Subject: Digging rover for our lunar resources contest team

Hello,

Our research group needs a regolith digging and sieving rover for a contest held in a dark hall filled with dry, abrasive basalt sand. The operator sits in another room and sees only what the rover sends. We expect to build two a year.

In one run the rover must dig 15 kg of sand, sort it on board and keep the useful part, all within 30 minutes. We need two grades kept apart: below 0.1 mm, and 0.1 to 0.5 mm. Anything coarser may be dropped. About 60 % of the sand is in the finer grade and up to 30 % in the middle one; loose, it weighs about 1.5 kg per litre. The middle grade must be weighed on board. Both must be emptied by hand between runs, without tools and with the covers on. There are stones in the sand, and they mustn't stop the work.

The digging tool must reach 40 mm below the ground under the wheels, in several passes if need be, and lift 2 kg of soil besides its own weight. It must stay where it is when the power fails.

Empty, the rover may weigh 60 kg. It has to pass a gate and fit a crate: 1.8 m long, 0.85 m wide and 1.25 m high, in any working position. It must drive over stones 70 mm high between its wheels, climb a 15 degree slope with its load, and stand there without power.

It runs on 24 V, for 2.5 hours on one charge at a mean of 120 W, and is charged without opening it. The organisers want a red stop button on the rover and a stop by radio. Either must cut all drives and leave the computer running.

Please send us a design that we can build and repair in a university workshop.

Regards

## Design

**What the sand asks for**

15 kg at 1.5 kg/l is 10 litres. In 30 minutes that is 5.6 cm³/s; I aim for 10 cm³/s, which takes 17 minutes and leaves time for driving. The grades come to 9 kg (6 l) of fines and up to 4.5 kg (3 l) of product. For the drives I take the limits: 60 kg plus 15 kg of soil, so 75 kg.

My first idea is a single bucket drum on an arm that fills, swings up and empties into the body. At 2 kg a load it swings eight times, and each load drops 1.3 litres on the sieve at once, so it also needs a hopper and a feeder. A continuous flow needs neither. I choose two narrow bucket wheels, one on each side of a boom, which empty inward onto a belt in the boom. A second, steep belt lifts the soil to the sieve.

For sieving I compare a shaken flat deck with a turning drum. A 0.1 mm mesh clogs with dry dust. On a drum one fixed brush passes the whole mesh each turn, while a shaken deck would also shake the scales and the camera. The drum wins: two meshes on one shaft, 120 mm across at 0.5 mm and 180 mm at 0.1 mm, both 450 long. It dips 5 degrees to the rear and turns at up to 40 rpm, well under the 100 rpm at which soil would stick to a 180 mm wall.

**Digging 10 cm³ a second**

Each wheel has nine buckets, 42 mm wide at the mouth, with tips on a 117 mm radius. A cut 84 mm wide and on average 15 mm deep, 19 under the pointed tips, at 8 mm/s gives 84 × 15 × 8 = 10 cm³/s, over about 8 m of ground. Two bars behind each mouth keep out stones over about 11.5 mm. A fixed chute inside each wheel shuts the rising buckets and then leads the soil to the belt.

The digging motor gives 3.1 N m at 60 rpm. Gears of 18 and 60 teeth make that about 10 N m at 18 rpm, or 10 / 0.117 = 85 N at the tips. Loose sand at 20 kPa resists this cut with about 25 N; the rest is for stones, with a current limit behind it. The gears are module 1, 9 mm wide, in case-hardened steel because the tooth flanks see about 690 MPa.

The boom belt is the narrow point. Its 9 mm cleats are 44 wide, and with the boom 35 degrees down each holds ½ × 9 × 9 / tan 35° × 44 = 2.5 cm³. At 100 rpm about 3.8 cleats pass each second: nearly 10 cm³/s. The elevator's closed cups hold about 9 cm³ and pass at 6.8 a second, so it lifts 60 cm³/s and can't be flooded by the boom.

Both belts are polyester-ply, bought 0.5 % short: 8 N/mm at 1 % over 56 mm gives 224 N a run. With friction 0.3 the 42 mm pulley then passes about 195 N, against 3 / 0.021 = 143 N from the motor.

**Lifting the boom and leaving it there**

The boom belt discharges at the boom's pivot, so the soil enters the elevator at any boom angle. With the pivot 374 mm up and 480 mm from the wheels' axis, 39 degrees down puts the tips 45 mm below ground. Upward it goes to 45 degrees.

The boom weighs an estimated 6.5 kg with its centre about 0.33 m out, which is 21 N m; 2 kg at 0.48 m adds 9.4. A gearbox at the pivot would need 30 N m and a brake, where the belt motor already sits. Instead, a rod on two upright guides lifts the boom through slots. Near level it acts 99 mm from the pivot, so it needs about 310 N. A Tr10 x 2 screw gives 450 N from 0.79 N m, even with a dusty thread at friction 0.3; its motor gives 0.8. The thread's slope is only 0.07, under the 0.1 friction of even an oiled bronze nut, so it holds without power. A double-row angular bearing takes the thrust both ways, and a jaw coupling keeps it off the motor. Full travel of 183 mm takes 15 s.

**Wheels and slope**

Steered wheels would add four dusty joints. With 500 mm wheelbase and 600 mm track the rover can turn by skidding. On 15 degrees, 75 kg pulls 190 N and rolling resistance at 0.2 adds 142 N: 332 × 0.125 / 4 = 10.4 N m a wheel, against 12 rated. Skid turns on the flat take about 16 N m at a sideways friction of 0.6, within the 25 N m peak. The power-off brakes give 0.2 × 120 = 24 N m a wheel, against 6 needed.

Each wheel runs on a 20 mm C45 axle in two 6004 bearings, so the gearbox carries only torque. Half the loaded rover on one wheel, 44 mm outside the outer bearing, bends the axle with 16 N m, and the side force of a skid turn can add 0.6 × 368 × 0.125 = 28 N m: about 56 MPa at the bearing and 62 at the end of the key seat. A notch factor of 2 makes that 124, against about 280 that C45 bears in rotating bending. The tyre is PA12, held by two 4 mm aluminium spoke discs.

**Frame, pieces and processes**

The chassis is a shut box of 5 mm side plates, profile bars and sheet, which keeps battery and electronics low and out of the dust. Above it stands a frame of 20 x 20 slotted profile, which a university workshop can saw, tap and change. A welded frame would need a jig and straightening.

At two a year no moulds make sense. Buckets, chutes, tyres, hoods and sieve rings are laser-sintered PA12, so their hollow shapes need no draft. Cheeks and plates are laser-cut 6061, drilled in jigs; bearing seats are turned or milled. The body's covers are 0.3 mm metallised film, creased and taped on. Motors, bearings, belts, guides, meshes and load cells are bought.

**Two bins that come out with the covers on**

The fines drop into a sheet drawer, 443 × 289 × 71 mm inside, about 9 l. It slides out to the right behind a film flap, less than 5 mm above the tyre. The product bin holds 4 l, rests on four load cells and comes out at the tail. Coarse grains pass over it and overboard.

**Power, stop and cables**

A 24 V, 20 Ah pack holds 480 Wh; 120 W for 2.5 hours takes 300. Two relays in series cut the drives. The button and the radio receiver act on them and leave the logic supply alone, and the wheel brakes set at the same time. Cables leave the box through grommets and run in clips along the frame. Those for the boom make a loop at the pivot and pass inside its box tube.

**Assembly and service**

The order is chassis with wheel drives, body frame and bin runners, elevator, complete digger on four bolts, roof and sieve, wheels, film, bins. A gasketed hatch under the drawer opens on fuses and plugs. Belts open at a lacing and are changed in place.

**Check against the brief**

- 15 kg in 30 minutes: 17 minutes by calculation; at the deepest cut the belt carries 8.5 cm³/s level, so 20 minutes. How fast the 0.1 mm mesh passes dust is to be tested.
- Grades kept, weighed and emptied by hand: met by layout, 9 l and 4 l against 6 and 3, and four 5 kg cells for 4.5 kg; purity and weighing error to be tested.
- Stones: kept out by the bars; jamming to be tested.
- Abrasive sand: wear of the PA12 buckets isn't shown. Full runs must measure it; if it is too fast, they need steel lips.
- Depth 40 mm: reach met, 45. Below 30 mm the bucket wheels' rims, 4 mm wider than the buckets, enter the cut and need sand that slumps; to be tested.
- 2 kg lifted and held: met by calculation, 310 N against 450.
- Mass 60 kg: estimated at 49, to be weighed.
- Size: met. 1.57 m long with the boom level, 0.75 m wide over the hub caps, 1.10 m high at the mast's tip, against 1.8, 0.85 and 1.25.
- 70 mm stones: met on firm ground, 83 clear. In loose sand the wheels may sink only 13 mm before that is used up, and Bekker's formula for dry sand gives about 29 at 184 N a wheel: missed there by calculation. Larger wheels are needed, with the drawer raised over them and the boom let further down to keep its depth; to be tested.
- Slope: torque and brakes met; tipping, with full bins and with the boom out, to be worked out; grip in loose sand to be tested.
- 2.5 hours: met at a mean of 120 W; that mean is to be measured.
- Charging: met, through a socket at the tail.
- Driving from another room: provided, with a camera on a post, a 10 W floodlight and a WLAN radio; view and range to be tested.
- Stop: provided both ways; the circuit is to be tested.

Some weak spots stay open. Only the controller keeps the cut to what the boom belt carries; at full speed the buckets dig far more, and the surplus runs back down, so its software must cap the advance. The boom belt's motor sits in the pivot, so the digger comes off before it can be changed. The battery comes out only with the floor. Whether both jobs, and ordering sintered and hardened pieces, suit the team's workshop is to be asked. Near the top of the lift the rear hoods press into the nose film, which gives; if it tears, it must be cut back. The motor boards' heat in the shut box is not yet measured; with the computer's 25 W it must be worked out before release.

design.py (build123d, millimetres) builds the pieces and their assembly, and ends with product, the parts list, where each made piece names the folder of its shop programs. Its other words: bodies: what moves as one, the first standing still; joins: how the copies of a body hold; joints: a tree, each at 0 in the pose drawn; stops: copies that meet at the end of a range; loops: pins that close a linkage; couples: gears, screws, belts and cables; followers: pushed along until they touch; rolls: how it runs on the floor; cables: drawn only; order: each copy with the way it comes from, and how far; show: about six seconds of the product at work; along: threaded on before the wire is fixed; bends: pressed aside as the other moves; digs: goes into the ground; limbs: a latch, tab or flap that bends as part of its piece; carries: the load of its use; yearly: how many are made in a year; spec: the ratings, loads, sizes and flows of such a product; drives: what moves each axis; tools: tool points with their payload; unit: two parts of one bought reducer or screw. Part 1 of 6:

FILE: design.py
"""Regolith digging and sieving rover. The digger points to -x, the left side to -y."""

import math
from collections import defaultdict, namedtuple
from contextlib import contextmanager
from functools import cache

from build123d import *


CUT = Mode.SUBTRACT
LEFT, RIGHT = 1, -1
X, Y, Z = Vector(1, 0, 0), Vector(0, 1, 0), Vector(0, 0, 1)


def frame(origin, z, x=None):
    return Location(Plane(origin=origin, x_dir=x, z_dir=z))


def polar(r, angle, about=(0, 0)):
    return (about[0] + r * math.cos(math.radians(angle)), about[1] + r * math.sin(math.radians(angle)))


def ring_of(r, count, start=0, about=(0, 0)):
    return [polar(r, start + k * 360 / count, about) for k in range(count)]


def grid(xs, ys):
    return [(x, y) for x in xs for y in ys]


def both(size):
    return (-size, size)


def on_face(points, z, way=1):
    """Places on the face at height z, which looks up (1) or down (-1)."""
    return [frame((x, y, z), Z * way, X) for x, y in points]


# A machined hole: kind is drill, ream, tap, sink (countersunk) or counter (counterbored); a tapped hole may be counterbored too.
Bore = namedtuple("Bore", "kind d depth places blind head sunk", defaults=(False, 0, 0))
# A turned shape from z = start: (diameter, z where it ends) for the outside and for the bore.
Turned = namedtuple("Turned", "start outside inside", defaults=((),))

# ---- Standard sizes
PITCH = {3: 0.5, 4: 0.7, 5: 0.8, 6: 1, 8: 1.25}
CLEAR = {3: 3.4, 4: 4.5, 5: 5.5, 6: 6.6, 8: 9}  # ISO 273 medium
CAP_HEAD = {3: 5.5, 4: 7, 5: 8.5, 6: 10, 8: 13}  # ISO 4762
SUNK_HEAD = {3: 6.72, 4: 8.96, 5: 11.2}  # ISO 10642
HEX_KEY = {3: 2.5, 4: 3, 5: 4, 6: 5, 8: 6}
TAPPING = {2.9: (5.5, 2.4, 2.3), 3.5: (6.6, 2.9, 2.8)}  # head diameter, head height, pilot hole
BEARINGS = {6004: (20, 42, 12), 6002: (15, 32, 9), 6801: (12, 21, 5), 6808: (40, 52, 7), 608: (8, 22, 7), 688: (8, 16, 5), "30/6": (6, 17, 9)}
SEAT = {number: outside - 0.01 for number, (_, outside, _) in BEARINGS.items()}  # K7, a light press
JOURNAL = {number: bore + 0.006 for number, (bore, _, _) in BEARINGS.items()}  # k5
END_FLOAT = 0.4  # room behind a bearing's outer ring, for the tolerances of tube and sheet
EDGE = 0.5  # lead-in chamfer of turned ends and bores
END_WASHER_T, END_WASHER_D = 4, {8: 28, 6: 19}  # by the screw in the shaft's end
LOCK_WASHERS = {8: (8.7, 13.5, 2.5), 6: (6.5, 10.8, 1.8)}  # DIN 25201 pair: bore, outside, thickness
BUSH_HOLE, BUSH_BORE, BUSH_L = 10, 5, 7  # push-in grommet
PLUG_SLOT, SEAL_SQUEEZE = (24, 10), 1.4  # lets a 6-way JST XH (17.4 x 5.8) or an XT30 (10.2 x 5.2) through
KEY_HOLE, BLIND_PLUG = 4, (5.5, 1.5, 4)  # for a 2 mm hexagon key; its plug: head, head's height, shank
CLIP_W, CLIP_T, CLIP_LINER, CLIP_BEND, CLIP_HOLE, CLIP_WIDE, CLIP_FOOT = 12, 0.8, 1.5, 1.5, 5.3, 14.4, 1.8  # rubber-lined P-clip M5
CLIP_SIZES = {9: (13, 5.03, 283), 13: (14, 6.21, 290)}  # by the bundle: from its axis to the screw, the rubber's straight run and its arc
STANDOFF_D, STANDOFF_H, BOARD_T = 4.2, 10, 1.6

# ---- Slotted profile 20 x 20, slot 6, M5 core
BAR, BAR_R, BAR_CORE, BAR_LIP, BAR_THREAD = 20, 1.5, 4.2, 1.6, 15
BAR_SLOT = [(3, 10), (3, 8.4), (5.6, 8.4), (5.6, 6.9), (2.9, 4.2)]
BAR_COUNTER, BAR_SUNK = 9, 6
HALF = BAR / 2

# ---- Wheels; z is the distance from the rover's middle plane
WHEEL_R, WHEELBASE, WHEEL_IN, WHEEL_OUT = 125, 500, 245, 355
AXLES = both(WHEELBASE / 2)
WHEEL_PHASE = (12, 5)
TYRE_BORE_R, TYRE_SKIN_R, NODES = 119, 122, 9
TREAD_STEP, TREAD_SWING, TREAD_RIB, GROUSER = 22, 11, 5, 3.5
TREAD_WINDOW, TREAD_HOLE = (20, 5), 3.5
RIB_W, RIB_R, KEY_R = 8, 114, 116.5  # ribs inside the tyre between the spoke discs, and keys into their rims where the spokes meet
DISC_T, DISC_IN, DISC_OUT, DISC_RIM_R, DISC_HUB_R, DISC_BORE = 4, 247, 349, 112, 61, 92
SPOKE_W, SPOKE_PATH = 4.5, ((115, 0), (82, 20), (58, 40))  # radius and angle at rim, crossing and hub
LOBE_AT, LOBE_D, LOBE_L = 55, 15, 16
BARREL_BORE, BARREL_WEB = 84, (290, 298)
CLAMP_D, CLAMP_TOP, CAP_D, CAP_TOP, CAP_SCREWS = 116, 361, 102, 376, grid(both(25), both(25))
HUB_PILOT, HUB_BOLTS = 40, ring_of(30, 6)  # six M5 on a 60 circle

# ---- Wheel drives, all under their covers
WHEEL_MOTOR = dict(d=56, length=168, boss=32, boss_h=4, shaft=12, reach=32, bolts=ring_of(22, 4), thread=5, deep=10)
MOTOR_FACE, SLEEVE_WEB, SLEEVE_END, HOUSING_STEP = 180, 187, 196, 235
DRIVE_D, DRIVE_BOLTS, DRIVE_COVER_BOLTS = 78, ring_of(34, 4, 45), ring_of(34, 2)
WHEEL_BEARINGS, SEAL_AT, SEAL = (214, 250), 264, (30, 47, 7)
SLEEVE = Turned(140, [(DRIVE_D, SLEEVE_END)], [(56.2, MOTOR_FACE), (32.1, SLEEVE_WEB), (56, SLEEVE_END)])
HOUSING = Turned(193, [(55.95, SLEEVE_END), (DRIVE_D, HOUSING_STEP), (56, 272)], [(SEAT[6004], 226 + END_FLOAT / 2), (37, 250), (SEAT[6004], SEAL_AT), (47, 272)])
AXLE = Turned(188, [(26, 214), (JOURNAL[6004], 299)])
AXLE_SPACER = Turned(226, [(26, 250)], [(20.1, 250)])
HUB = Turned(262, [(30, 280), (76, 290), (HUB_PILOT - 0.1, 300)], [(20, 300)])
AXLE_KEY, AXLE_KEY_AT, MOTOR_KEY = (6, 28, 3.5, 2.8), 281, (4, 20, 2.5, 1.8)  # DIN 6885: width, length, depth in shaft and in hub
AXLE_ENDS = [Bore("ream", 12, 26, on_face([(0, 0)], 188, -1), True), Bore("tap", 8, 16, on_face([(0, 0)], 299), True)]
SLEEVE_HOLES = [Bore("drill", CLEAR[5], 56, on_face(DRIVE_BOLTS, SLEEVE_END)), Bore("drill", CLEAR[5], 7, on_face(WHEEL_MOTOR["bolts"], SLEEVE_WEB))]
HOUSING_HOLES = [Bore("tap", 5, 12, on_face(DRIVE_BOLTS, SLEEVE_END, -1), True), Bore("tap", 4, 9, on_face(DRIVE_COVER_BOLTS, HOUSING_STEP), True)]
HUB_HOLES = [Bore("tap", 5, 10, on_face(HUB_BOLTS, 290))]
DRIVE_COVER = [(-44, -42), (44, -42), (64, -20), (64, 62), (42, 88), (-42, 88), (-64, 62), (-64, -20)]
COVER_WALL = 2.5

# ---- Chassis: a shut box of two side plates, seven bars, floor, deck and end walls
CHASSIS_END, CHASSIS_IN, CHASSIS_OUT, CHASSIS_LOW = 315, 135, 140, 83
FLOOR_Z, DECK_Z, SKIN_T, WALL_T = 90, 215, 2, 1.5
END_X, LOW_BAR_Z, HIGH_BAR_Z, STUD_Y = CHASSIS_END - HALF, FLOOR_Z + HALF, DECK_Z - SKIN_T - HALF, 75
FLOOR_BAR_X, BIN_BAR_X = 170, (-68, 400)
CORNER_Z = (LOW_BAR_Z + HIGH_BAR_Z) / 2
RAIL_BOLTS_X, FLOOR_BOLTS_Y, WALL_BOLTS_Y = (-280, -130, 130, 280), both(110), both(100)
DECK_GLANDS, GLAND_HOLE = [(-150, -100), (-150, 100), (-200, -100), (-200, 100)], 20
HATCH, HATCH_LAP, GASKET_T, GASKET_GAP = (-38, 180, -97, 97), 16, 2, 1.5  # under the fines bin, over the fuses and plugs
CLINCH_HOLE, CLINCH_BODY = 4.2, (6.3, 1.5)

# ---- Electrics in the chassis: middle, then length, width and height
BATTERY, COMPUTER = ((-68, -64), (170, 130, 80)), ((-95, 72), (120, 110, 45))
CONTROLLERS, CONTROLLER = [(60, -98), (60, -32)], (50, 58, 22)
CONVERTER, INERTIAL = ((130, 92), (44, 66, 22)), ((130, 28), (36, 36, 14))
POWER_BOARD, POWER_BOARD_AT, FUSE_AT = (130, 120), (37, 68), (-56, -16)
MOTOR_BOARD, MOTOR_BOARDS_AT = (66, 46), [(126, -100), (126, -28)]
POWER_PLUGS = {"battery": (-56, -38), "charger": (-42, -48), "switch": (-52, 3), "left wheels": (28, -45), "right wheels": (41, -45), "lift": (58, 24), "sieve": (50, 24), "boom": (42, 24),
               "converter": (-54, 38), "lamp": (-48, 53), "stop": (-32, 53), "computer": (-11, 53), "front brakes": (9, 53), "rear brakes": (25, 53), "sensors": (44, 53)}
MOTOR_PLUGS = {"supply": (28, 0), "bus in": (18, 18), "bus out": (5, 18), "motor A": (-28, 0), "motor B": (-2, -17.5)}
BOARD_INSET, FOOT_INSET = 4, 8

# ---- Body frame
BODY_Y, FRONT_X, TAIL_X, MID_X = 150, -378, 580, -90  # middles of the posts
LOW_RAIL_Z, HIGH_RAIL_Z, SHOULDER_Z = DECK_Z + HALF, 512, 605
MID_BAR_Z, TAIL_BARS_Z, SIEVE_BAR_X = 425, (300, 492), 488
BUNDLES, POST_CLIPS, RAIL_CLIPS, UPRIGHT_CLIPS = {LEFT: 9, RIGHT: 13}, (290, 365), range(-40, 441, 160), (560, 720)  # the cables' bundles, and where they are clipped
TOWER_X, TOWER_Y, TOWER_FOOT, ROOF_RAIL_Z, ROOF_BAR_Z, LAMP_Z, POST_TOP = -358, 67, 480, 858, 878, 780, 956
RIDGE, TAIL_EDGE = (-20, 908), (TAIL_X + HALF, HIGH_RAIL_Z + HALF + 1)
ROOF_FRONT = (TOWER_X + HALF, ROOF_BAR_Z + HALF)
SLOPE = math.degrees(math.atan2(RIDGE[1] - TAIL_EDGE[1], TAIL_EDGE[0] - RIDGE[0]))
ROOF_RISE = math.degrees(math.atan2(RIDGE[1] - ROOF_FRONT[1], RIDGE[0] - ROOF_FRONT[0]))

# ---- Belt ends, shared by boom, elevator and sieve
SMALL_MOTOR = dict(d=36, length=90, boss=22, boss_h=2.5, shaft=8, reach=26, bolts=ring_of(14, 4, 45), thread=3, deep=7)
SHAFT_FLAT, LEAD_OUT = 3, 5
CHEEK_IN, CHEEK_OUT, BOSS_END, SHAFT_HOLE = 30, 34, 44, 18
PULLEY_D, PULLEY_CROWN, BELT_W, BELT_T, PULLEY_SCREW_Z = 42, 0.4, 56, 1.5, 23
CLEAT_W, SKIRT_T, BELT_STRETCH = 44, 6, 0.005  # the felt skirts lie on the belt beside the cleats; the stretch gives 220 N a run
LACING = (2.4, 0.75)  # the spiral hinge that opens a belt: its diameter, and its place round the belt
BOSS = Turned(CHEEK_OUT, [(43, 36), (JOURNAL[6808], BOSS_END)], [(SEAT[6801], 39 + END_FLOAT), (SHAFT_HOLE, 41), (22.05, BOSS_END)])
DOWEL, BOSS_DOWELS, BOSS_BOLTS = (3, 10), ring_of(14, 2, 22.5), ring_of(14, 4)
BOSS_HOLES = [Bore("drill", CLEAR[3], 10, on_face(SMALL_MOTOR["bolts"] + BOSS_BOLTS, BOSS_END)), Bore("ream", DOWEL[0], 10, on_face(BOSS_DOWELS, BOSS_END))]
BOSS_CAP = Turned(41.5, [(22, BOSS_END), (36, 51)])
BOSS_CAP_HOLES = [Bore("tap", 3, 7, on_face(SMALL_MOTOR["bolts"], 51))]
# A conveyor's left boss is screwed on from outside. With its cap off, a long key reaches the motor's screws through boss, cheek and pulley
CONVEYOR_CAP_TOP = 50
CONVEYOR_CAP = Turned(41.5, [(22, BOSS_END), (38, CONVEYOR_CAP_TOP)])
CONVEYOR_CAP_HOLES = [Bore("sink", CLEAR[3], CONVEYOR_CAP_TOP - BOSS_END, on_face(BOSS_BOLTS, CONVEYOR_CAP_TOP), head=SUNK_HEAD[3])]
PULLEY = Turned(-39, [(JOURNAL[6801], -34), (14.5, -29), (PULLEY_D - PULLEY_CROWN, -14), (PULLEY_D, 14), (PULLEY_D - PULLEY_CROWN, 29), (14.5, 34), (JOURNAL[6801], 39)])
PULLEY_ENDS = [Bore("ream", 8, 23, on_face([(0, 0)], 39), True)]
PULLEY_HOLES = [Bore("tap", 4, 18.5, [frame((PULLEY_D / 2, 0, PULLEY_SCREW_Z), X)]), Bore("drill", 7.5, 58, on_face(SMALL_MOTOR["bolts"], 29))]
IDLER = Turned(-29, [(PULLEY_D, 29)], [(SEAT[608], -22), (19, 22), (SEAT[608], 29)])
IDLER_AXLE = Turned(-42, [(7.98, -29), (JOURNAL[608], -22), (11, 22), (JOURNAL[608], 29), (7.98, 42)])
JACK_Z, JACK_REACH, JACK_L, TAKE_UP, SHIM = 37, 20, 30, 4, (8.1, 14, 0.5)  # a set screw through each end of the axle tightens and tracks the belt
IDLER_AXLE_HOLES = [Bore("tap", 4, 8, [frame((-4, 0, z), -X) for z in both(JACK_Z)])]
TENSION_SLOT = (8.2 + 2 * TAKE_UP, 8.2)
PLOUGH_AT, PLOUGH_SWEEP, PLOUGH_V, PLOUGH_TAB = 39, 22, (-20.8, -12), (6, -20.5, -17)  # from the idler; tab: length, lower and upper edge
SPINE, SPINE_WALL = (40, 2 * CHEEK_IN), 4  # box tube 60 x 40 x 4

# ---- Boom: u runs from the bucket wheels' axis to the pivot, v is square to it, z is to the left
PIVOT, BOOM_L = (-365, 374), 480
BOOM_DIP, BOOM_LIMITS = 25, (39, -45)  # degrees below level: as it stands, lowest, highest
DIG_AXIS = polar(-BOOM_L, BOOM_DIP, PIVOT)
BOOM_H, NOSE_R, BOOM_IDLER_U, BOOM_SPINE = 32, 72, -45, (65, 452)
BOOM_CHEEK = [(-2, 0), (-2, BOOM_H), (62, BOOM_H), (66, 54), (160, 54), (192, BOOM_H), (BOOM_L, BOOM_H), (BOOM_L, -BOOM_H), (188, -BOOM_H), (140, -NOSE_R), (0, -NOSE_R)]
BOOM_CLEAT, BOOM_CLEATS = ((-5, -1), (5, -1), (5, 9), (2, 9), (1.5, 4), (-1.5, 4), (-2, 9), (-5, 9)), 20  # its section has two ribs; count
# The tail board leans back, so that the soil presses its flap on the belt; lengths run up from the flap's lip
TAIL_LIP_U, TAIL_LEAN, TAIL_BOARD, TAIL_BOARD_T, TAIL_BOARD_TAB = -31, 25, (13.5, 35), 4, (18, 30)
FLAP_T, FLAP_PRESS, FLAP_HALF, FLAP_STRIP = 1.5, 0.5, CHEEK_IN - SKIRT_T - 0.1, (9, 2)
FLAP_SCREWS = grid([TAIL_BOARD[1] - FLAP_STRIP[0] / 2], both(14))
TAIL_BOARD_HOLES = [Bore("tap", 3, TAIL_BOARD_T, on_face(FLAP_SCREWS, 0))]
TAIL_FRAME = frame((TAIL_LIP_U, PULLEY_D / 2 + BELT_T, 0), (*polar(1, TAIL_LEAN), 0), (*polar(1, 90 + TAIL_LEAN), 0))
SPINE_SCREWS = grid((85, 438), both(11))
BRACKET, BRACKET_T = [(204, 33), (204, -28), (150, -30), (128, -44), (108, -44), (108, 54), (124, 54), (142, 18), (182, 33)], 10
BRACKET_SCREWS = grid((156, 176), (-7, 9))
GUARD_U, GUARD_SECTION, GUARD_SCREWS = (80, 186), [(34, 30), (50, 30), (50, 21), (46, 19), (34, 19)], [(144, 42), (164, 42)]
BOX_BASE, BOX_STEP, BOX_TOP = (218, 312, -31, 31, 51), (228, 298, -27, 24), (237, 293, -8, 22, 75)
BOX_SCREWS, BOX_BOARD_AT = [(306, 25), (224, -25)], (264, 0)
BOOM_CABLE_SLOTS = {LEFT: {227: "single", 303: "twin"}, RIGHT: {416: "twin"}}  # by u; the cables enter on the side away from the lead screw
SEAL_LEADS = {"single": {0: 3}, "twin": {-5: 4, 5: 3}}  # the cables' diameters by v
DIG_LEAD, LEAD_RELIEF = polar(18, -15), (25, -105, 5)  # about the dig motor: where its lead passes the left cheek; radius and angles of the cut-out that clears it
MOTOR_COLLAR = (32.5, 55, 4)  # felt over that cut-out
ROD_D, ROD_SLOT_U, SLOT_PLATE_T = 10, (325, 385), 8
ROLLER_D = 16
SLOT_PLATE_PITCH, SLOT_PLATE_LOBE, SLOT_PLATE_W = 66, 16, 26
SLOT_PLATE_SCREWS = grid([sum(ROD_SLOT_U) / 2 + u for u in both(SLOT_PLATE_PITCH / 2)], both(SLOT_PLATE_W / 2))

# ---- Bucket wheels and hoods
DIG_MODULE, DIG_TEETH = 1, (60, 18)
DIG_MOTOR_U = DIG_MODULE * sum(DIG_TEETH) / 2
HEAD_PLATE, HEAD_PLATE_END = (-25, 22, 8), {LEFT: 20, RIGHT: 64}  # front end, half height, corner; the left one stops short of the motor
HEAD_PLATE_SCREWS = {side: grid([-17], both(15)) + grid([end - 7], both(16)) for side, end in HEAD_PLATE_END.items()}
DIG_BEARINGS = {LEFT: CHEEK_OUT + 0.5, RIGHT: CHEEK_OUT}  # the right one locates the shaft, the left one floats
DIG_SHAFT = Turned(-71, [(14.98, -44), (JOURNAL[6002], -DIG_BEARINGS[RIGHT]), (19, DIG_BEARINGS[LEFT]), (JOURNAL[6002], 44), (14.98, 71)])
DIG_SHAFT_ENDS = [Bore("tap", 6, 13, on_face([(0, 0)], 71 * s, s), True) for s in (-1, 1)]
DIG_KEY, DIG_KEY_AT = (5, 25, 3, 2.3), 56.5  # DIN 6885
DIG_GEAR = Turned(43, [(24, 45), (DIG_MODULE * (DIG_TEETH[0] + 2), 54)], [(15, 54)])
DIG_PINION = Turned(37, [(15, 45), (DIG_MODULE * (DIG_TEETH[1] + 2), 54), (13, 55)], [(8, 55)])
PINION_KEY = (3, 14, 1.8, 1.4)  # DIN 6885, on the motor's shaft
PINION_HOLES = [Bore("tap", 3, 5, [frame((-7.5, 0, 41), -X)])]
BRIDGE_Z, BRIDGE, PILLARS = 55, (21, 45, 6), grid([0], both(16.5))  # it carries the pinion's outer bearing
PILLAR_SPIGOT, PILLAR_SUNK = 6, 2
PILLAR = Turned(BOSS_END - 1.8, [(PILLAR_SPIGOT - 0.02, BOSS_END), (9, BRIDGE_Z), (PILLAR_SPIGOT - 0.02, BRIDGE_Z + 1.8)], [(3.2, BRIDGE_Z + 1.8)])
DIG_SPACER = Turned(DIG_BEARINGS[LEFT] + BEARINGS[6002][2], [(24, 54)], [(15.1, 54)])
DIG_HUB, DIG_HUB_BOLTS = Turned(54, [(26, 64), (56, 72)], [(15, 72)]), ring_of(22.5, 4, 45)  # four M5 on a 45 circle
DIG_HUB_HOLES = [Bore("drill", CLEAR[5], 8, on_face(DIG_HUB_BOLTS, 72))]
CHUTE_R, CHUTE_OUT, CHUTE_WALL, CHUTE_RISE = 70, 70, 3, 40  # fixed ring and chute inside each wheel
CHUTE_U = (-30, 4)  # the front wall at the cheek and at the outer end: its valley with the ramp falls 50 degrees while digging
CHUTE_RELIEF = (60, (46, 50), (-120, 75))  # radius, slanted step and angles: late stones drop through here into the empty buckets
SEAL_STRIP, STRIP_T, STRIP_GAP = (117, 231, (41, 70)), 1, 0.3  # the stainless floor of the rising buckets: angles and edges; thickness; gap to the wheel
STRIP_HOOK = (3, 6)  # each end hooks into the chute: how far beyond the arc, and how deep
AXLE_WELL, WELL_WALL = (-34, 8.5, 42.7), 2  # it walls the idler's slot and the key hole off from the gears: end, half width, roof
JACK_PAD = (20, 10, 4)  # two layers of felt round the jack screw, squeezed between well and head plate
CHUTE_SCREWS, CHUTE_SEAT, CHUTE_SHIFT = [polar(52, a) for a in (150, 225, 300)], 65, 3.5  # it goes on so far above its place
FELT, FELT_SQUEEZE = (56, 66, 4), 0.75
RING_R, RING_Z, DISH_Z, DOME = (72, 87), (40, 86), (72, 75), (46, 86, 20)  # dome: radius, top, key hole
STRIP_R, STRIP_ENDS = RING_R[0] - STRIP_GAP - STRIP_T / 2, [(Plane.XY.rotated((0, 0, angle)), way) for angle, way in zip(SEAL_STRIP, (-1, 1))]
BUCKETS, BUCKET_PHASE, BUCKET_SPAN, BUCKET_WALL = 9, 6, 37, 2
WINDOW_SPAN, WINDOW_W, WINDOW_THROAT = (6.7, 34), 34, 22  # as long as the bucket's inside, and narrowing onto the chute
BUCKET_MOUTH = [(76, 21), (104, 21), (117, 8)]  # radius and half width
BUCKET_TAIL = [(76, 19), (90, 19), (96, 9)]
BUCKET_FOOT, BUCKET_HEEL = (77, 0, WINDOW_SPAN[0]), (82, WINDOW_SPAN[1], 36.5)  # radius and angles of their seats in the ring
BUCKET_SCREW, BUCKET_SEAT, BUCKET_PLAY = (82, 3.3), RING_Z[1] - 1, 0.2
GRATE_Z, GRATE_T, GRATE_SPAN = both(6.4), 1.6, (4, 8)  # two bars behind the mouth keep out stones over 11.5
BUCKET_BEVEL = [(0.9, -0.1), (9, 4)]  # inset from the mouth's outline, and angle
BUCKET_Z = sum(RING_Z) / 2
HOOD_R, FRONT_HOOD_R, HOOD_Z, HOOD_WALL, HOOD_HOLE_R = 135, 130, (35, 94), 2.5, 73
HOOD_SPLIT, HOOD_FRONT, HOOD_SKIRT = 25, -66, -5  # u of the joint and of the front edge; u + v along the lower edge
HOOD_GROOVES, HOOD_FLANGE, HOOD_GUSSET = (55, 74), (28, 98, 141), 18
HOOD_SCREWS, HOOD_SEAT = [polar(127, a) for a in (-15, 3, 21)], 90
HOOD_JOINT = grid([137], HOOD_GROOVES)  # v and z of the screws at the crown
HOOD_TIES = [(-14, HOOD_Z[1] + 3.2), (84, HOOD_Z[0] - 3.2)]  # and of those low on each side wall

# ---- Boom lift: n runs rearward and g up the guides, from the lift rod as it stands
GUIDE_LEAN, ROD_FROM_PIVOT = 78, 121
GUIDE_ORIGIN = polar(-ROD_FROM_PIVOT, BOOM_DIP, PIVOT)
GUIDE_OFFSET = ROD_FROM_PIVOT * math.sin(math.radians(GUIDE_LEAN - BOOM_DIP))
LIFT_RANGE = [round(GUIDE_OFFSET * (1 / math.tan(math.radians(GUIDE_LEAN - BOOM_DIP)) - 1 / math.tan(math.radians(GUIDE_LEAN - dip)))) for dip in BOOM_LIMITS]
GUIDE_Z, GUIDE_G, GUIDE_BOLTS_G = 95, (-113, 185), (-95, 35, 165)
RAIL_L, RAIL_G, RAIL_PITCH, RAIL_SCREWS = 250, 50, 25, (-112.5, -12.5, 62.5, 112.5)  # miniature rail 12
RAIL_SECTION, CARRIAGE, CARRIAGE_BOLTS = [(6, 0), (6, 3.6), (5, 4.6), (5, 5.4), (6, 6.4), (6, 8)], (45.4, 27, 13), grid(both(10), both(10))
BLOCK_N, BLOCK_G, BLOCK_Z, NUT_ARM = 14, 24, (54, 72), (50, -20, -8)
LIFT_ROD = Turned(1 - BLOCK_Z[1], [(ROD_D, BLOCK_Z[1] - 1)])
ROLLER = Turned(CHEEK_OUT + 0.5, [(ROLLER_D, BLOCK_Z[0] - 0.5)], [(ROD_D + 0.2, BLOCK_Z[0] - 0.5)])
LEAD_N, LEAD_Z, LEAD_D, LEAD_PITCH, NUT_BOLTS = 34, 63, 10, 2, both(11.5)  # Tr10 x 2
LEAD_NUT, WIPER = (13.9, 14, 4), (LEAD_D - 0.5, 13.9, 2)  # barrel, its length, flange; a felt wiper at each end
BUFFER, BUFFER_N = (10, 3), 7.5
FOOT_TOP, SHELF_UNDER = LIFT_RANGE[0] - BLOCK_G - BUFFER[1], LIFT_RANGE[1] + BLOCK_G + BUFFER[1]
NOSE_IN, NOSE_OUT = GUIDE_Z + HALF, GUIDE_Z + HALF + 5
FOOT_T, SHELF_T, MOUNT_N, MOUNT_Z, MOUNT_BOLTS_N = 20, 10, (2, HALF + 1, 26, 49), (48, 57, 74, NOSE_IN), (19, 41)
MOUNTS = {"screw foot": (FOOT_TOP - FOOT_T, FOOT_T), "motor shelf": (SHELF_UNDER, SHELF_T)}  # underside and thickness
# The screw's thrust goes both ways through a double-row angular bearing, shut in the foot by a retainer and clamped on the screw by a nut
THRUST, THRUST_SLEEVE, RETAINER, RETAINER_BOLTS = "30/6", (6, 10, 10), (26, 3, 14), ring_of(12, 4, 45)  # retainer: side, thickness, hole
FOOT_UNDER = FOOT_TOP - FOOT_T
THRUST_TOP = FOOT_UNDER + BEARINGS[THRUST][2]
SCREW_THREAD, SCREW_TAIL, SCREW_PIN, PIN_FLAT = (THRUST_TOP + THRUST_SLEEVE[2], 134), (FOOT_UNDER - 9, FOOT_UNDER + 1.5), (6, 10), 2.5
LEAD_SCREW = Turned(SCREW_TAIL[0], [(6, SCREW_TAIL[1]), (JOURNAL[THRUST], SCREW_THREAD[0]), (LEAD_D, SCREW_THREAD[1]), (SCREW_PIN[0], SCREW_THREAD[1] + SCREW_PIN[1])])
COUPLING, COUPLING_SCREWS = Turned(0, [(20, 8), (19, 17), (20, 25)], [(SCREW_PIN[0], 11), (8, 25)]), {4: PIN_FLAT, 21: SHAFT_FLAT}  # its jaws pass no thrust to the motor
NOSE_BARS, NOSE_BOLTS_Z = [(-430, 235), (TOWER_X + BAR, TOWER_FOOT + HALF)], (250, 470)
NOSE_PLATE_REAR = [(-322, 505), (-322, 330), (-362, 222)]
NOSE_WINDOWS = [[(-445, 330), (-412, 330), (-412, 440), (-425, 440)], [(-458, 270), (-400, 274), (-385, 310), (-452, 310)]]
NOSE_SPACER = Turned(NOSE_OUT, [(16, BODY_Y - HALF)], [(CLEAR[5], BODY_Y - HALF)])
PIVOT_HOUSING = Turned(36, [(57, NOSE_OUT), (80, NOSE_OUT + 6)], [(SEAT[6808], 43 + END_FLOAT), (49, NOSE_OUT + 6)])
PIVOT_BOLTS = ring_of(34.5, 4, 45)
PIVOT_HOUSING_HOLES = [Bore("drill", CLEAR[4], 6, on_face(PIVOT_BOLTS, NOSE_OUT + 6))]
SENSOR, SENSOR_Z = (20, 8), CONVEYOR_CAP_TOP + 5

# ---- Elevator, in the side view
ELEVATOR_FOOT, ELEVATOR_L, ELEVATOR_RISE, ELEVATOR_H = (-322, 282), 400, 60, 48
ELEVATOR_CUPS, ELEVATOR_SPINE = 28, (66, 372)
CUP, CUP_RIB, CUP_WALL = [(15, 1), (-13, 1), (-9, 11), (-4, 15.5), (6.5, 15.5)], 4, 1.5  # a cup has walls of its own, and is welded to the belt by one rib only
ELEVATOR_SKIRT = (8, 130, 30)  # height, and how far it reaches up the rising and the falling run
ELEVATOR_SCREWS = grid((76, 200, 340), both(11))
TAKE_UP_PLATE = (JACK_REACH, ELEVATOR_SCREWS[0][0] + 7, 17, 5)  # ends, half width, thickness
CASING_R, LID_T, LID_TAB, LIDS = 41, 3, 20, {1: (130, 380), -1: (30, 345)}


def up_elevator(s, w):
    return polar(w, ELEVATOR_RISE + 90, polar(s, ELEVATOR_RISE, ELEVATOR_FOOT))


def on_guide(n, g):
    return polar(n, GUIDE_LEAN - 90, polar(g, GUIDE_LEAN, GUIDE_ORIGIN))


def on_slope(d, h):
    """d up the slope from the tail's edge, h above the foil."""
    return polar(h, 90 - SLOPE, polar(d, 180 - SLOPE, TAIL_EDGE))


ELEVATOR_HEAD = up_elevator(ELEVATOR_L, 0)
ELEVATOR_FEET = [(-END_X, DECK_Z), (MID_X, MID_BAR_Z + HALF)]
ELEVATOR_CHEEK = [(-320, DECK_Z), (-290, DECK_Z), up_elevator(20, -ELEVATOR_H), up_elevator(204, -ELEVATOR_H), (-78, MID_BAR_Z + HALF), (-78, 590), (-64, 628), (-86, 672), (-122, 684), (-158, 668),
                  up_elevator(385, ELEVATOR_H), up_elevator(125, ELEVATOR_H), (-337, 402), (-343, 344), (-382, 316), (-378, 262), (-350, 230), (-320, 226)]
ELEVATOR_WINDOW = [(-148, 456), (-98, 462), (-98, 532), (-104, 532)]
BOOT_AT = up_elevator(-TAKE_UP, 0)  # the boot clears the cups with the belt fully taken up
BOOT_LIP, BOOT_SCREWS = (-376, 317), [polar(47.5, a, BOOT_AT) for a in (185, 320)]
SPOUT = [(-164, 632), (-170, 636), (-158, 658), (-142, 671), (-122, 676), (-90, 666), (-68, 630), (-52, 538), (-47, 517), (-32, 502), (-32, 485), (-112, 563), (-122, 628)]
SPOUT_ROOM = [(-140, 650), (-122, 672), (-92, 662), (-72, 628), (-58, 552), (-20, 552), (-20, 477.5), (-116, 571), (-140, 600)]
SPOUT_SCREWS = [(-122, 678), (-72, 630), (-90, 538)]
SPOUT_NOSE = (-66, -46, 18)  # it narrows into the sieve's mouth: from, to, half width
ANGLE, ANGLE_T, ANGLE_W, ANGLE_HOLE = 22, 3, 18, 14  # cast corner bracket for profile 20

# ---- Sieve and bins; z runs down the sieve from its mouth
SIEVE_MOUTH, SIEVE_DIP, MESH_D, MESH_Z, MESH_T = (-45, 476), 5, (120, 180), (6, 456), 0.5
SIEVE_WALL, SIEVE_LAP, SIEVE_SPILL = 2.5, 14, (504, 478)  # where oversize and product leave
SIEVE_LIP, FLIGHTS, FLIGHT_LEAD = (40, 5), 3, 90  # the inlet dam, 20 over the mesh: radius and chamfer; left-hand flights screw the feed on to the mesh
SLEEVE_PLAY = 0.8  # between a mesh sleeve and its rings, taken up by the band clamps
SIEVE_WEBS, SIEVE_HUB_D, SIEVE_HUBS, SIEVE_SCREWS_Z = (-12, 520), 26, ((34, 68), (470, 514)), (60, 509)
BAND, BANDS_Z = (8, 0.3), ((25, 429), (9, 445))  # the bands that clamp the coarse and the fine mesh on their rings: width and thickness; places
SIEVE_SHAFT = Turned(SIEVE_WEBS[0] - 5, [(JOURNAL[6801], SIEVE_WEBS[0]), (16, SIEVE_WEBS[1]), (JOURNAL[6801], SIEVE_WEBS[1] + 5)])
SIEVE_SHAFT_ENDS = [Bore("ream", 8, 23, on_face([(0, 0)], SIEVE_WEBS[1] + 5), True)]
SIEVE_DRIVE_Z = SIEVE_SCREWS_Z[1]
SIEVE_SHAFT_HOLES = [Bore("tap", 4, 16, [frame((8, 0, SIEVE_SCREWS_Z[0]), X)]), Bore("tap", 4, 5.5, [frame((8, 0, SIEVE_DRIVE_Z), X)])]
WEB_T, BRUSH_AT, BRUSH_BACK, BRISTLE_T, BRISTLE_PRESS = 4, (0, -112), 12, 1.5, 0.3
SIEVE_FEET_Y = (both(14), both(34))
SIEVE_HOOD, SIEVE_HOOD_X, SIEVE_HOOD_T = [(158, 0), (136, 0), (64, 64)], (-42, 400), 1
SIEVE_HOOD_BOLTS = grid((-10, 370), both(BODY_Y))
# The fines bin is a drawer: it hangs by its end flanges in two runners and comes out level, to the right, over rail and tyre
FINES_BIN, FINES_BIN_AT, BIN_T = ((BIN_BAR_X[1] - BIN_BAR_X[0]) / 2 - HALF - 1, 146, 73), (sum(BIN_BAR_X) / 2, -10, 253), 1.5  # half length, half width, height; middle of its floor
BIN_FLANGE, BIN_GRIP, DRAWER_FOOT, DRAWER_BOLTS, DRAWER_RIBS = 14, (22, 10), (110, 5), both(80), (*both(68), *both(92))  # foot: half length and thickness
PRINT_WALL, SLIDE_HALF, SLIDE_T, SLIDE_BOLTS = 2, 70, 2.5, both(82)
SLIDES = [[(411, 338), (474, 280)], [(440, 368), (572, 257)]]  # the product runs to the middle of its bin, the stones over it and overboard
SLIDE_CHEEK = [(411, 362), (440, 371), (470, 371), (569, 314), (569, 289), (572, 289), (572, 253.5), (474, 276.5), (411, 334.5)]
PRODUCT_BIN, PRODUCT_RIM, RIM_T, PRODUCT_GRIP = (412, 566, 122, 137, 247), 138, 3, (40, 195, 14)  # ends, half width, floor, rim; grip: half width, height, reach
CELLS_X, CELL_REACH, CELL = (432, 546), 19, (33, 12, 6)
RUNNER_T, RUNNER_WALL, RUNNER_PLAY, RUNNER_LIP = 4, 3, 0.5, 1.5  # the bin slides in two runners on the load cells and drops behind their lips

# ---- Roof gear and switches
CAMERA_AT, CAMERA_DIP, CAMERA, LENS = (-372, 992), 32, (29, 36), (30, 44)
CAMERA_SCREWS, CAP_LOW, CAP_WALL = [(-7, 0), (7, 0)], 942, 3
MAST_AT, MAST_Y, MAST_RISE, MAST = (-358, 936), -46, 127, (12, 2, 200)
LAMP, LAMP_X, LAMP_TILT, LAMP_SCREWS_Y = (116, 82), -394, 7, both(15)
AERIAL_AT, AERIAL_Y, AERIAL_LEAN, AERIAL = (-28, 926), both(25), 28, (11, 29, 110)
RIDGE_X, RIDGE_MOUNT, RIDGE_BOLT_X, CAMERA_CABLE_AT = (-50, 5), (-40, -16, 40), -34, (-26, -50)
RADIO, RADIO_AT = (70, 90, 22), (-100, 0)
CONSOLE_Y, CONSOLE_D, CONSOLE_FINS, CONSOLE_H, CONSOLE_BOLTS = 60, (44, 80, 114), (46, 36), 26, both(72)
SWITCH_CUT, RECEIVER, RECEIVER_Y = (19, 28), (32, 40, 38), -38
STOP_AT, STOP_PLATE, STOP_PLATE_T, STOP_BOLTS = (70, 448), (70, 124), 4, both(22)
SOCKET_AT, SOCKET_D, SOCKET_L = (STOP_AT[0], 400), 16, 18

# ---- Foil covers: reinforced metallised film, taped to the frame
FOIL_T, FOIL_SETBACK, FOIL_TIP = 0.3, 0.4, 7
SKIN = FOIL_T / 2
SIDE_Y = BODY_Y + HALF + SKIN
SIDE_FOIL = (FRONT_X - 2, TAIL_X - HALF + 4, DECK_Z + 4, HIGH_RAIL_Z - 4)
SIDE_PLEATS = [(252, 5, 268, 20), (282, 14, 322, 6), (325, 6, 376, 24), (392, 26, 432, 7), (452, 7, 468, 18)]  # height and half width at the front, then at the rear
SKIRT_FOIL, SKIRT_PLEATS = (-72, 182, 86, DECK_Z - 2), [(108, 5, 118, 14), (142, 14, 152, 5), (176, 6, 182, 12)]
PLEAT_RISE = 0.22
TENT_FRONT, TENT_APEX = FRONT_X - 6, (-560, 633)  # its creases fan out from this point
TENT_SAG = [(0.3, 5), (0.55, -3), (0.78, 5)]  # part of the way up the slope, and how far the edge is drawn in
FRONT_TOP, FRONT_FOLDS = (TOWER_X - HALF - SKIN, ROOF_BAR_Z - 2, 742), [(-402, 153, 634), (-404, 160, 610)]  # x and edges of its upright part; then x, half width, z
HEM, HEM_INSET, FRONT_GUSSET = 20, 3, (-374, 152.5, 634)  # each seam is a hem, taped under the next foil
NOSE_FOLDS = [(FRONT_X - HALF - SKIN, 140, 614), (FRONT_X - HALF - SKIN, 140, 598), (-457, 114, 514), (-485, 114, 437), (-475, 108, 396)]
NOSE_WING = [(-424, 156, 488), (-455, 135, 446), (-483, 117, 437), (-468, 118, 405)]
CHEEK_FOIL = [[(-508, 192), (-455, 186), (-436, 426), (-466, 412)], [(-455, 186), (-436, 426), (-391, 440), (-391, 215)]]
TAPE_W, CHEEK_TAPE = 50, [(-431, 214), (-431, 420), (-392, 426), (-392, 220)]  # the taped hems at the rear edges of side and cheek foils
STRIP_W, TENT_SEAM_X = 12, -28
STRIPS = {"side strip": [(-380, 481), (-317, 478), (-317, 490), (-380, 493)], "wing strip": [(-455, 480), (-431, 480), (-430, 492), (-455, 492)],
          "corner tape": [(-368, 886), (-280, 891), (-280, 886), (-359, 879), (-368, 790), (-377, 790)], "ridge tape": [(-80, 903), (-35, 906), (-35, 901.5), (-44, 897), (-80, 897)]}
BIN_WINDOW, BIN_FLAP_LAP = (-75, 407, 249, 335), 14  # in the right side foil; the flap is taped above it and has hook-and-loop below


# ======== Features that many pieces share

def prism(outline, z0, z1, mode=Mode.ADD, r=0, plane=Plane.XY):
    with BuildSketch(plane.offset(z0)) as sketch:
        Polygon(*outline, align=None)
        if r:
            fillet(sketch.vertices(), r)
    extrude(sketch.sketch, amount=z1 - z0, dir=plane.z_dir, mode=mode)


def block(x0, x1, y0, y1, z0, z1, mode=Mode.ADD, r=0, plane=Plane.XY):
    prism([(x0, y0), (x1, y0), (x1, y1), (x0, y1)], z0, z1, mode, r, plane)


def discs(d, z0, z1, at=((0, 0),), mode=Mode.ADD, plane=Plane.XY):
    with BuildSketch(plane.offset(z0)) as sketch:
        with Locations(*at):
            Circle(d / 2)
    extrude(sketch.sketch, amount=z1 - z0, dir=plane.z_dir, mode=mode)


def holes(d, z0, z1, at=((0, 0),), plane=Plane.XY):
    discs(d, z0, z1, at, CUT, plane)


def slot(at, length, width, z0, z1, angle=0, mode=CUT, plane=Plane.XY):
    with BuildSketch(plane.offset(z0)) as sketch:
        with Locations(at):
            SlotOverall(length, width, rotation=angle)
    extrude(sketch.sketch, amount=z1 - z0, dir=plane.z_dir, mode=mode)


def spun(outline, mode=Mode.ADD):
    """Revolves (radius, z) points about z."""
    with BuildSketch(Plane.XZ) as sketch:
        Polygon(*outline, align=None)
    revolve(sketch.sketch, Axis.Z, mode=mode)


def contour(start, steps, way):
    """The (radius, z) points of stepped diameters, outside (1) or inside (-1), with each free edge chamfered."""
    points, z = [], start
    for k, (d, end) in enumerate(steps):
        before, after = (not 0 <= j < len(steps) or (steps[j][0] - d) * way < -2 * EDGE for j in (k - 1, k + 1))
        early, late = (EDGE * (0 <= j < len(steps) and 0 < (steps[j][0] - d) * way < 0.1) for j in (k - 1, k + 1))  # a lead-in up to a bearing's journal
        points += [(d / 2 - way * EDGE, z), (d / 2, z + EDGE)] if before else [(d / 2, z + early)]
        points += [(d / 2, end - EDGE), (d / 2 - way * EDGE, end)] if after else [(d / 2, end - late)]
        z = end
    return points


def turned(shape):
    bore = contour(shape.start, shape.inside, -1) or [(0, shape.start), (0, shape.outside[-1][1])]
    spun(contour(shape.start, shape.outside, 1) + bore[::-1])


def tap_drill(d):
    return round(d - PITCH[d] + 0.01, 1)


def drill_depth(bore):
    """How deep the drill's full diameter goes in a blind hole."""
    return bore.depth + (3 * PITCH[bore.d] if bore.kind == "tap" else 1)


@cache
def bore_tool(kind, d, depth, blind, head, sunk):
    bore, r = Bore(kind, d, depth, ()), d / 2
    mouth = {"sink": [(head / 2, 1), (head / 2, 0), (r, r - head / 2)], "counter": [(head / 2, 1), (head / 2, -sunk), (r, -sunk)]}.get("counter" if sunk else kind, [(r, 0.2)])
    pilot = tap_drill(d) / 2 if kind == "tap" else r - 0.1
    floor = [(pilot, -depth), (pilot, -drill_depth(bore)), (0, -drill_depth(bore) - 0.6 * pilot)] if blind else [(0, -depth)]
    with BuildPart() as tool:
        spun([(0, mouth[0][1]), *mouth, (r, -depth), *floor])
    return tool.part


def drilled(bores):
    for bore in bores:
        with Locations(*bore.places):
            add(bore_tool(bore.kind, bore.d, bore.depth, bore.blind, bore.head, bore.sunk), mode=CUT)


def sunk_holes(size, points, z, way, depth):
    return Bore("sink", CLEAR[size], depth, on_face(points, z, way), head=SUNK_HEAD[size])


def sweep_of(section, a0, a1, mode=Mode.ADD):
    """Revolves (radius, z) points about z from one angle to another."""
    with BuildSketch(Plane(origin=(0, 0, 0), x_dir=(*polar(1, a0), 0), z_dir=(*polar(1, a0 - 90), 0))) as sketch:
        Polygon(*section, align=None)
    revolve(sketch.sketch, Axis.Z, a1 - a0, mode=mode)


def band(r0, r1, z0, z1):
    return [(r0, z0), (r1, z0), (r1, z1), (r0, z1)]


def handed(part, side):
    """The piece for the left side, or its mirror image for the right."""
    with BuildPart() as result:
        add(part)
        if side == RIGHT:
            mirror(about=Plane.XY, mode=Mode.REPLACE)
    return result.part


def keyway(key, shaft_d, z0, z1):
    block(0, shaft_d / 2 + key[3], *both(key[0] / 2), z0, z1, CUT)


def key_seat(key, shaft_d, z):
    slot((0, z), key[1], key[0], shaft_d / 2 - key[2], shaft_d, 90, plane=Plane.YZ)


def gear_teeth(count, z0, z1):
    """Cuts involute tooth gaps, 20 degrees, into a blank; a tooth stands on +x."""
    pitch = DIG_MODULE * count / 2
    base, root, tip = pitch * math.cos(math.radians(20)), pitch - 1.25 * DIG_MODULE, pitch + 1.2 * DIG_MODULE
    involute = lambda r: math.tan(a := math.acos(min(base / r, 1))) - a
    half = lambda r: math.degrees((math.pi * DIG_MODULE / 4 + 0.04) / pitch + involute(r) - involute(pitch))
    low = max(base, root + 0.1)
    radii = [low + (tip - low) * k / 4 for k in range(5)]
    with BuildSketch() as gap:
        with BuildLine():
            for s in (-1, 1):
                Spline(*[polar(r, s * half(r)) for r in radii])
            Polyline(polar(low, -half(low)), polar(root, -half(low)), polar(root, half(low)), polar(low, half(low)))
            Line(polar(tip, -half(tip)), polar(tip, half(tip)))
        make_face()
    with BuildSketch(Plane.XY.offset(z0)) as gaps:
        with PolarLocations(0, count, 180 / count):
            add(gap.sketch)
    extrude(gaps.sketch, amount=z1 - z0, dir=Z, mode=CUT)


def sheet_section(points, t, plane, z0, z1):
    """Sheet of thickness t, bent at a radius of 1.5 t along the middle line through the points."""
    with BuildSketch(plane.offset(z0)) as sketch:
        with BuildLine() as line:
            FilletPolyline(*points, radius=1.5 * t)
        sides = [line.wire().offset_2d(t / 2, side=side, closed=False) for side in (Side.LEFT, Side.RIGHT)]
        ends = [Edge.make_line(a, min((sides[1] @ 0, sides[1] @ 1), key=lambda b: (b - a).length)) for a in (sides[0] @ 0, sides[0] @ 1)]
        make_face([*sides[0].edges(), *sides[1].edges(), *ends])
    extrude(sketch.sketch, amount=z1 - z0, dir=plane.z_dir)


def folded(facets):
    """Film through flat facets of its middle surface, with a round crease wherever two facets share an edge."""
    facets = [[tuple(round(c, 9) for c in p) for p in facet] for facet in facets]
    edges = lambda facet: list(zip(facet, facet[1:] + facet[:1]))
    for k in range(1, len(facets)):
        if any(edge in edges(earlier) for edge in edges(facets[k]) for earlier in facets[:k]):
            facets[k].reverse()
    shared = lambda: [(i, j, a, b) for j in range(len(facets)) for i in range(j) for a, b in edges(facets[i]) if (b, a) in edges(facets[j])]
    tips = [p for crease in shared() for p in crease[2:]]
    toward = lambda p, q: tuple(Vector(p) + (Vector(q) - Vector(p)).normalized() * FOIL_TIP)
    facets = [[q for k, p in enumerate(f) for q in ([toward(p, f[k - 1]), toward(p, f[(k + 1) % len(f)])] if tips.count(p) > 1 else [p])] for f in facets]  # relief where creases meet
    normals = [sum((Vector(a).cross(Vector(b)) for a, b in edges(facet)), Vector()).normalized() for facet in facets]
    corners, solids = [{p: Vector(p) for p in facet} for facet in facets], []
    for i, j, a, b in shared():
        along = (Vector(b) - Vector(a)).normalized()
        angle = math.atan2(normals[i].cross(normals[j]).dot(along), normals[i].dot(normals[j]))
        radius = max(FOIL_SETBACK / math.tan(abs(angle) / 2), 2 * FOIL_T)
        for k, way in ((i, 1), (j, -1)):
            for p in (a, b):
                corners[k][p] += normals[k].cross(along) * way * radius * math.tan(abs(angle) / 2)
        start, end, n = corners[i][a], corners[i][b], normals[i]
        edge = Face(Wire.make_polygon([start - n * SKIN, end - n * SKIN, end + n * SKIN, start + n * SKIN]))
        solids.append(Solid.revolve(edge, math.degrees(abs(angle)), Axis(start - n * math.copysign(radius, angle), along * math.copysign(1, angle))))
    solids += [Solid.extrude(Face(Wire.make_polygon([c[p] - n * SKIN for p in facet])), n * FOIL_T) for facet, c, n in zip(facets, corners, normals)]
    add(solids[0].fuse(*solids[1:], glue=True, tol=1e-4) if len(solids) > 1 else solids[0])


def across(folds):
    """Facets between folds (x, half width, z) that run across the rover."""
    return [[(a[0], -a[1], a[2]), a, b, (b[0], -b[1], b[2])] for a, b in zip(folds, folds[1:])]

def pleated(size, pleats, y):
    """Facets of an upright panel at y with tapering pleats, which give the film its slack."""
    x0, x1, low, high = size
    lines = [((x0, y, low), (x1, y, low))]
    for z0, w0, z1, w1 in pleats:
        lines += [((x0, y + math.copysign(PLEAT_RISE * w0, y) * (k == 0), z0 + k * w0), (x1, y + math.copysign(PLEAT_RISE * w1, y) * (k == 0), z1 + k * w1)) for k in (-1, 0, 1)]
    lines.append(((x0, y, high), (x1, y, high)))
    return [[*a, *b[::-1]] for a, b in zip(lines, lines[1:])]


# ======== Profiles: length, tapped ends, counterbored cross holes and plain ones as (z, side of the screw's head)

Bar = namedtuple("Bar", "length tapped counter plain", defaults=((), (), ()))
RAIL_START, SPAN = FRONT_X + HALF, 2 * (BODY_Y - HALF)
CROSS_ENDS = (0, 1)
BARS = {
    "end bar": Bar(2 * CHASSIS_IN, CROSS_ENDS, [(CHASSIS_IN + y, X) for y in both(STUD_Y)]),
    "floor bar": Bar(2 * CHASSIS_IN, CROSS_ENDS),
    "end stud": Bar(HIGH_BAR_Z - LOW_BAR_Z - BAR, CROSS_ENDS),
    "corner post": Bar(HIGH_BAR_Z - LOW_BAR_Z - BAR),
    "cross bar": Bar(SPAN, CROSS_ENDS),
    "mid bar": Bar(SPAN, CROSS_ENDS, [(SPAN / 2 + y, X) for y in both(TOWER_Y)]),
    "mid post": Bar(HIGH_RAIL_Z - LOW_RAIL_Z - BAR, CROSS_ENDS, [(MID_BAR_Z - LOW_RAIL_Z - HALF, X)]),
    "rear upright": Bar(ROOF_RAIL_Z - MID_BAR_Z - BAR, CROSS_ENDS),
    "roof rail": Bar(RIDGE[0] - TOWER_X - HALF, (0,), [(MID_X - TOWER_X - HALF, X)]),
    "roof bar": Bar(2 * TOWER_Y - BAR, CROSS_ENDS),
    "lamp bar": Bar(2 * TOWER_Y - BAR, CROSS_ENDS, [(TOWER_Y - HALF + y, X) for y in LAMP_SCREWS_Y]),
    "nose bar": Bar(2 * NOSE_IN, CROSS_ENDS),
    "tower bar": Bar(2 * NOSE_IN, CROSS_ENDS, (), [(NOSE_IN + y, X) for y in both(TOWER_Y)]),
    "guide post": Bar(GUIDE_G[1] - GUIDE_G[0]),
}
for hand, out in (("left", -Y), ("right", Y)):
    BARS[f"{hand} low rail"] = Bar(TAIL_X - FRONT_X - BAR, CROSS_ENDS, [(MID_X - RAIL_START, X), (BIN_BAR_X[1] - RAIL_START, out)])
    BARS[f"{hand} high rail"] = Bar(TAIL_X - FRONT_X - BAR, CROSS_ENDS, [(MID_X - RAIL_START, -X), (SIEVE_BAR_X - RAIL_START, out)])
    BARS[f"{hand} front post"] = Bar(SHOULDER_Z + HALF - DECK_Z, (), [(z - DECK_Z, -X) for z in (LOW_RAIL_Z, HIGH_RAIL_Z)] + [(z - DECK_Z, out) for z in (SHOULDER_Z, *NOSE_BOLTS_Z)])
    BARS[f"{hand} tail post"] = Bar(HIGH_RAIL_Z + HALF - DECK_Z, (), [(z - DECK_Z, out) for z in TAIL_BARS_Z], [(z - DECK_Z, X) for z in (LOW_RAIL_Z, HIGH_RAIL_Z)])
    BARS[f"{hand} upright"] = Bar((POST_TOP if hand == "left" else ROOF_BAR_Z + HALF) - TOWER_FOOT, (), [(z - TOWER_FOOT, out) for z in (LAMP_Z, ROOF_BAR_Z)] + [(ROOF_RAIL_Z - TOWER_FOOT, -X)], [(SHOULDER_Z - TOWER_FOOT, X)])


def bar_section():
    with BuildSketch() as section:
        RectangleRounded(BAR, BAR, BAR_R)
        with PolarLocations(0, 4):
            Polygon(*[(-x, y) for x, y in BAR_SLOT], *BAR_SLOT[::-1], align=None, mode=CUT)
        Circle(BAR_CORE / 2, mode=CUT)
    return section.sketch


def bar_holes(name):
    bar = BARS[name]
    mouths = lambda crossings: [frame(side * HALF + Z * z, side, Z) for z, side in crossings]
    bores = [Bore("counter", CLEAR[5], BAR, mouths(bar.counter), head=BAR_COUNTER, sunk=BAR_SUNK), Bore("drill", CLEAR[5], BAR, mouths(bar.plain)),
             Bore("tap", 5, BAR_THREAD, [frame(Z * bar.length * end, Z * (2 * end - 1), X) for end in bar.tapped])]
    return [bore for bore in bores if bore.places]


@cache
def make_bar(name):
    section = bar_section()
    with BuildPart() as bar:
        extrude(section, amount=BARS[name].length)
        drilled(bar_holes(name))
    return bar.part


# ======== Wheels

@cache
def make_tyre():
    middle, half, cell = (WHEEL_IN + WHEEL_OUT) / 2, (WHEEL_OUT - WHEEL_IN) / 2, 180 / NODES
    rows = [k * TREAD_STEP - half for k in range(6)]
    zigzag = [(TREAD_SWING * (-1) ** k, z) for k, z in enumerate(rows)]
    slant = math.degrees(math.atan2(TREAD_STEP, 2 * TREAD_SWING))
    facing = lambda angle: Plane(origin=(0, 0, middle), x_dir=(*polar(1, angle + 90), 0), z_dir=(*polar(1, angle), 0))
    with BuildPart() as tread:
        for k in (0.5, 1.5):
            prism([(x - TREAD_RIB / 2 - 1, z) for x, z in zigzag] + [(x + TREAD_RIB / 2 + 1, z) for x, z in zigzag[::-1]], TYRE_BORE_R + 1, WHEEL_R + 1, plane=facing(cell * k))
        block(*both(GROUSER / 2), *both(half), TYRE_BORE_R + 1, WHEEL_R + 1, plane=facing(cell))
        block(*both(RIB_W / 2), *both(DISC_OUT - middle), RIB_R, TYRE_BORE_R + 1, plane=facing(cell))
        for s in (-1, 1):
            block(*both(RIB_W / 2), s * (DISC_OUT - middle), s * half, KEY_R, TYRE_BORE_R + 1, plane=facing(0))
        discs(2 * WHEEL_R, WHEEL_IN - 1, WHEEL_OUT + 1, mode=Mode.INTERSECT)
    with BuildPart() as openings:
        with BuildSketch(facing(0).offset(RIB_R)):
            for k, z in enumerate(rows[1:-2]):
                with Locations((0, z + TREAD_STEP / 2)):
                    Rectangle(*TREAD_WINDOW, rotation=slant * (-1) ** k)
        with BuildSketch(facing(0).offset(RIB_R), facing(cell).offset(RIB_R)):
            with Locations(*grid(both(7), both(half - 8))):
                Circle(TREAD_HOLE / 2)
        extrude(amount=15)
    with BuildPart() as tyre:
        discs(2 * TYRE_SKIN_R, WHEEL_IN, WHEEL_OUT)
        holes(2 * TYRE_BORE_R, WHEEL_IN, WHEEL_OUT)
        with PolarLocations(0, NODES):
            add(tread.part)
            add(openings.part, mode=CUT)
    return tyre.part


@cache
def make_spoke_disc():
    with BuildSketch() as spokes:
        for s in (-1, 1):
            SlotArc(Edge.make_three_point_arc(*[polar(r, s * a) for r, a in SPOKE_PATH]), SPOKE_W)
    with BuildPart() as disc:
        with BuildSketch():
            Circle(TYRE_BORE_R - 0.15)
            Circle(DISC_RIM_R, mode=CUT)
            Circle(DISC_HUB_R)
            with PolarLocations(0, NODES):
                add(spokes.sketch)
            with PolarLocations(KEY_R + 2.3, NODES):
                Rectangle(5, RIB_W + 0.3, mode=CUT)
            Circle(DISC_BORE / 2, mode=CUT)
            with PolarLocations(LOBE_AT, NODES):
                Circle(DISC_T / 2, mode=CUT)
        extrude(amount=DISC_T)
    return disc.part


@cache
def make_wheel_barrel():
    lobes, inner = ring_of(LOBE_AT, NODES), DISC_IN + DISC_T
    with BuildPart() as barrel:
        discs(DISC_BORE - 0.3, DISC_IN, DISC_OUT + DISC_T)
        for z in (inner, DISC_OUT - LOBE_L):
            discs(2 * LOBE_AT, z, z + LOBE_L)
            discs(LOBE_D - 3, z, z + LOBE_L, lobes)
        holes(BARREL_BORE, DISC_IN, BARREL_WEB[0])
        holes(BARREL_BORE, BARREL_WEB[1], WHEEL_OUT)
        holes(HUB_PILOT + 0.2, *BARREL_WEB)
        holes(CLEAR[5], *BARREL_WEB, HUB_BOLTS)
        holes(TAPPING[3.5][2], DISC_IN, WHEEL_OUT, lobes)
    return barrel.part


@cache
def make_end_washer(screw):
    with BuildPart() as washer:
        discs(END_WASHER_D[screw], 0, END_WASHER_T)
        holes(CLEAR[screw], 0, END_WASHER_T)
    return washer.part
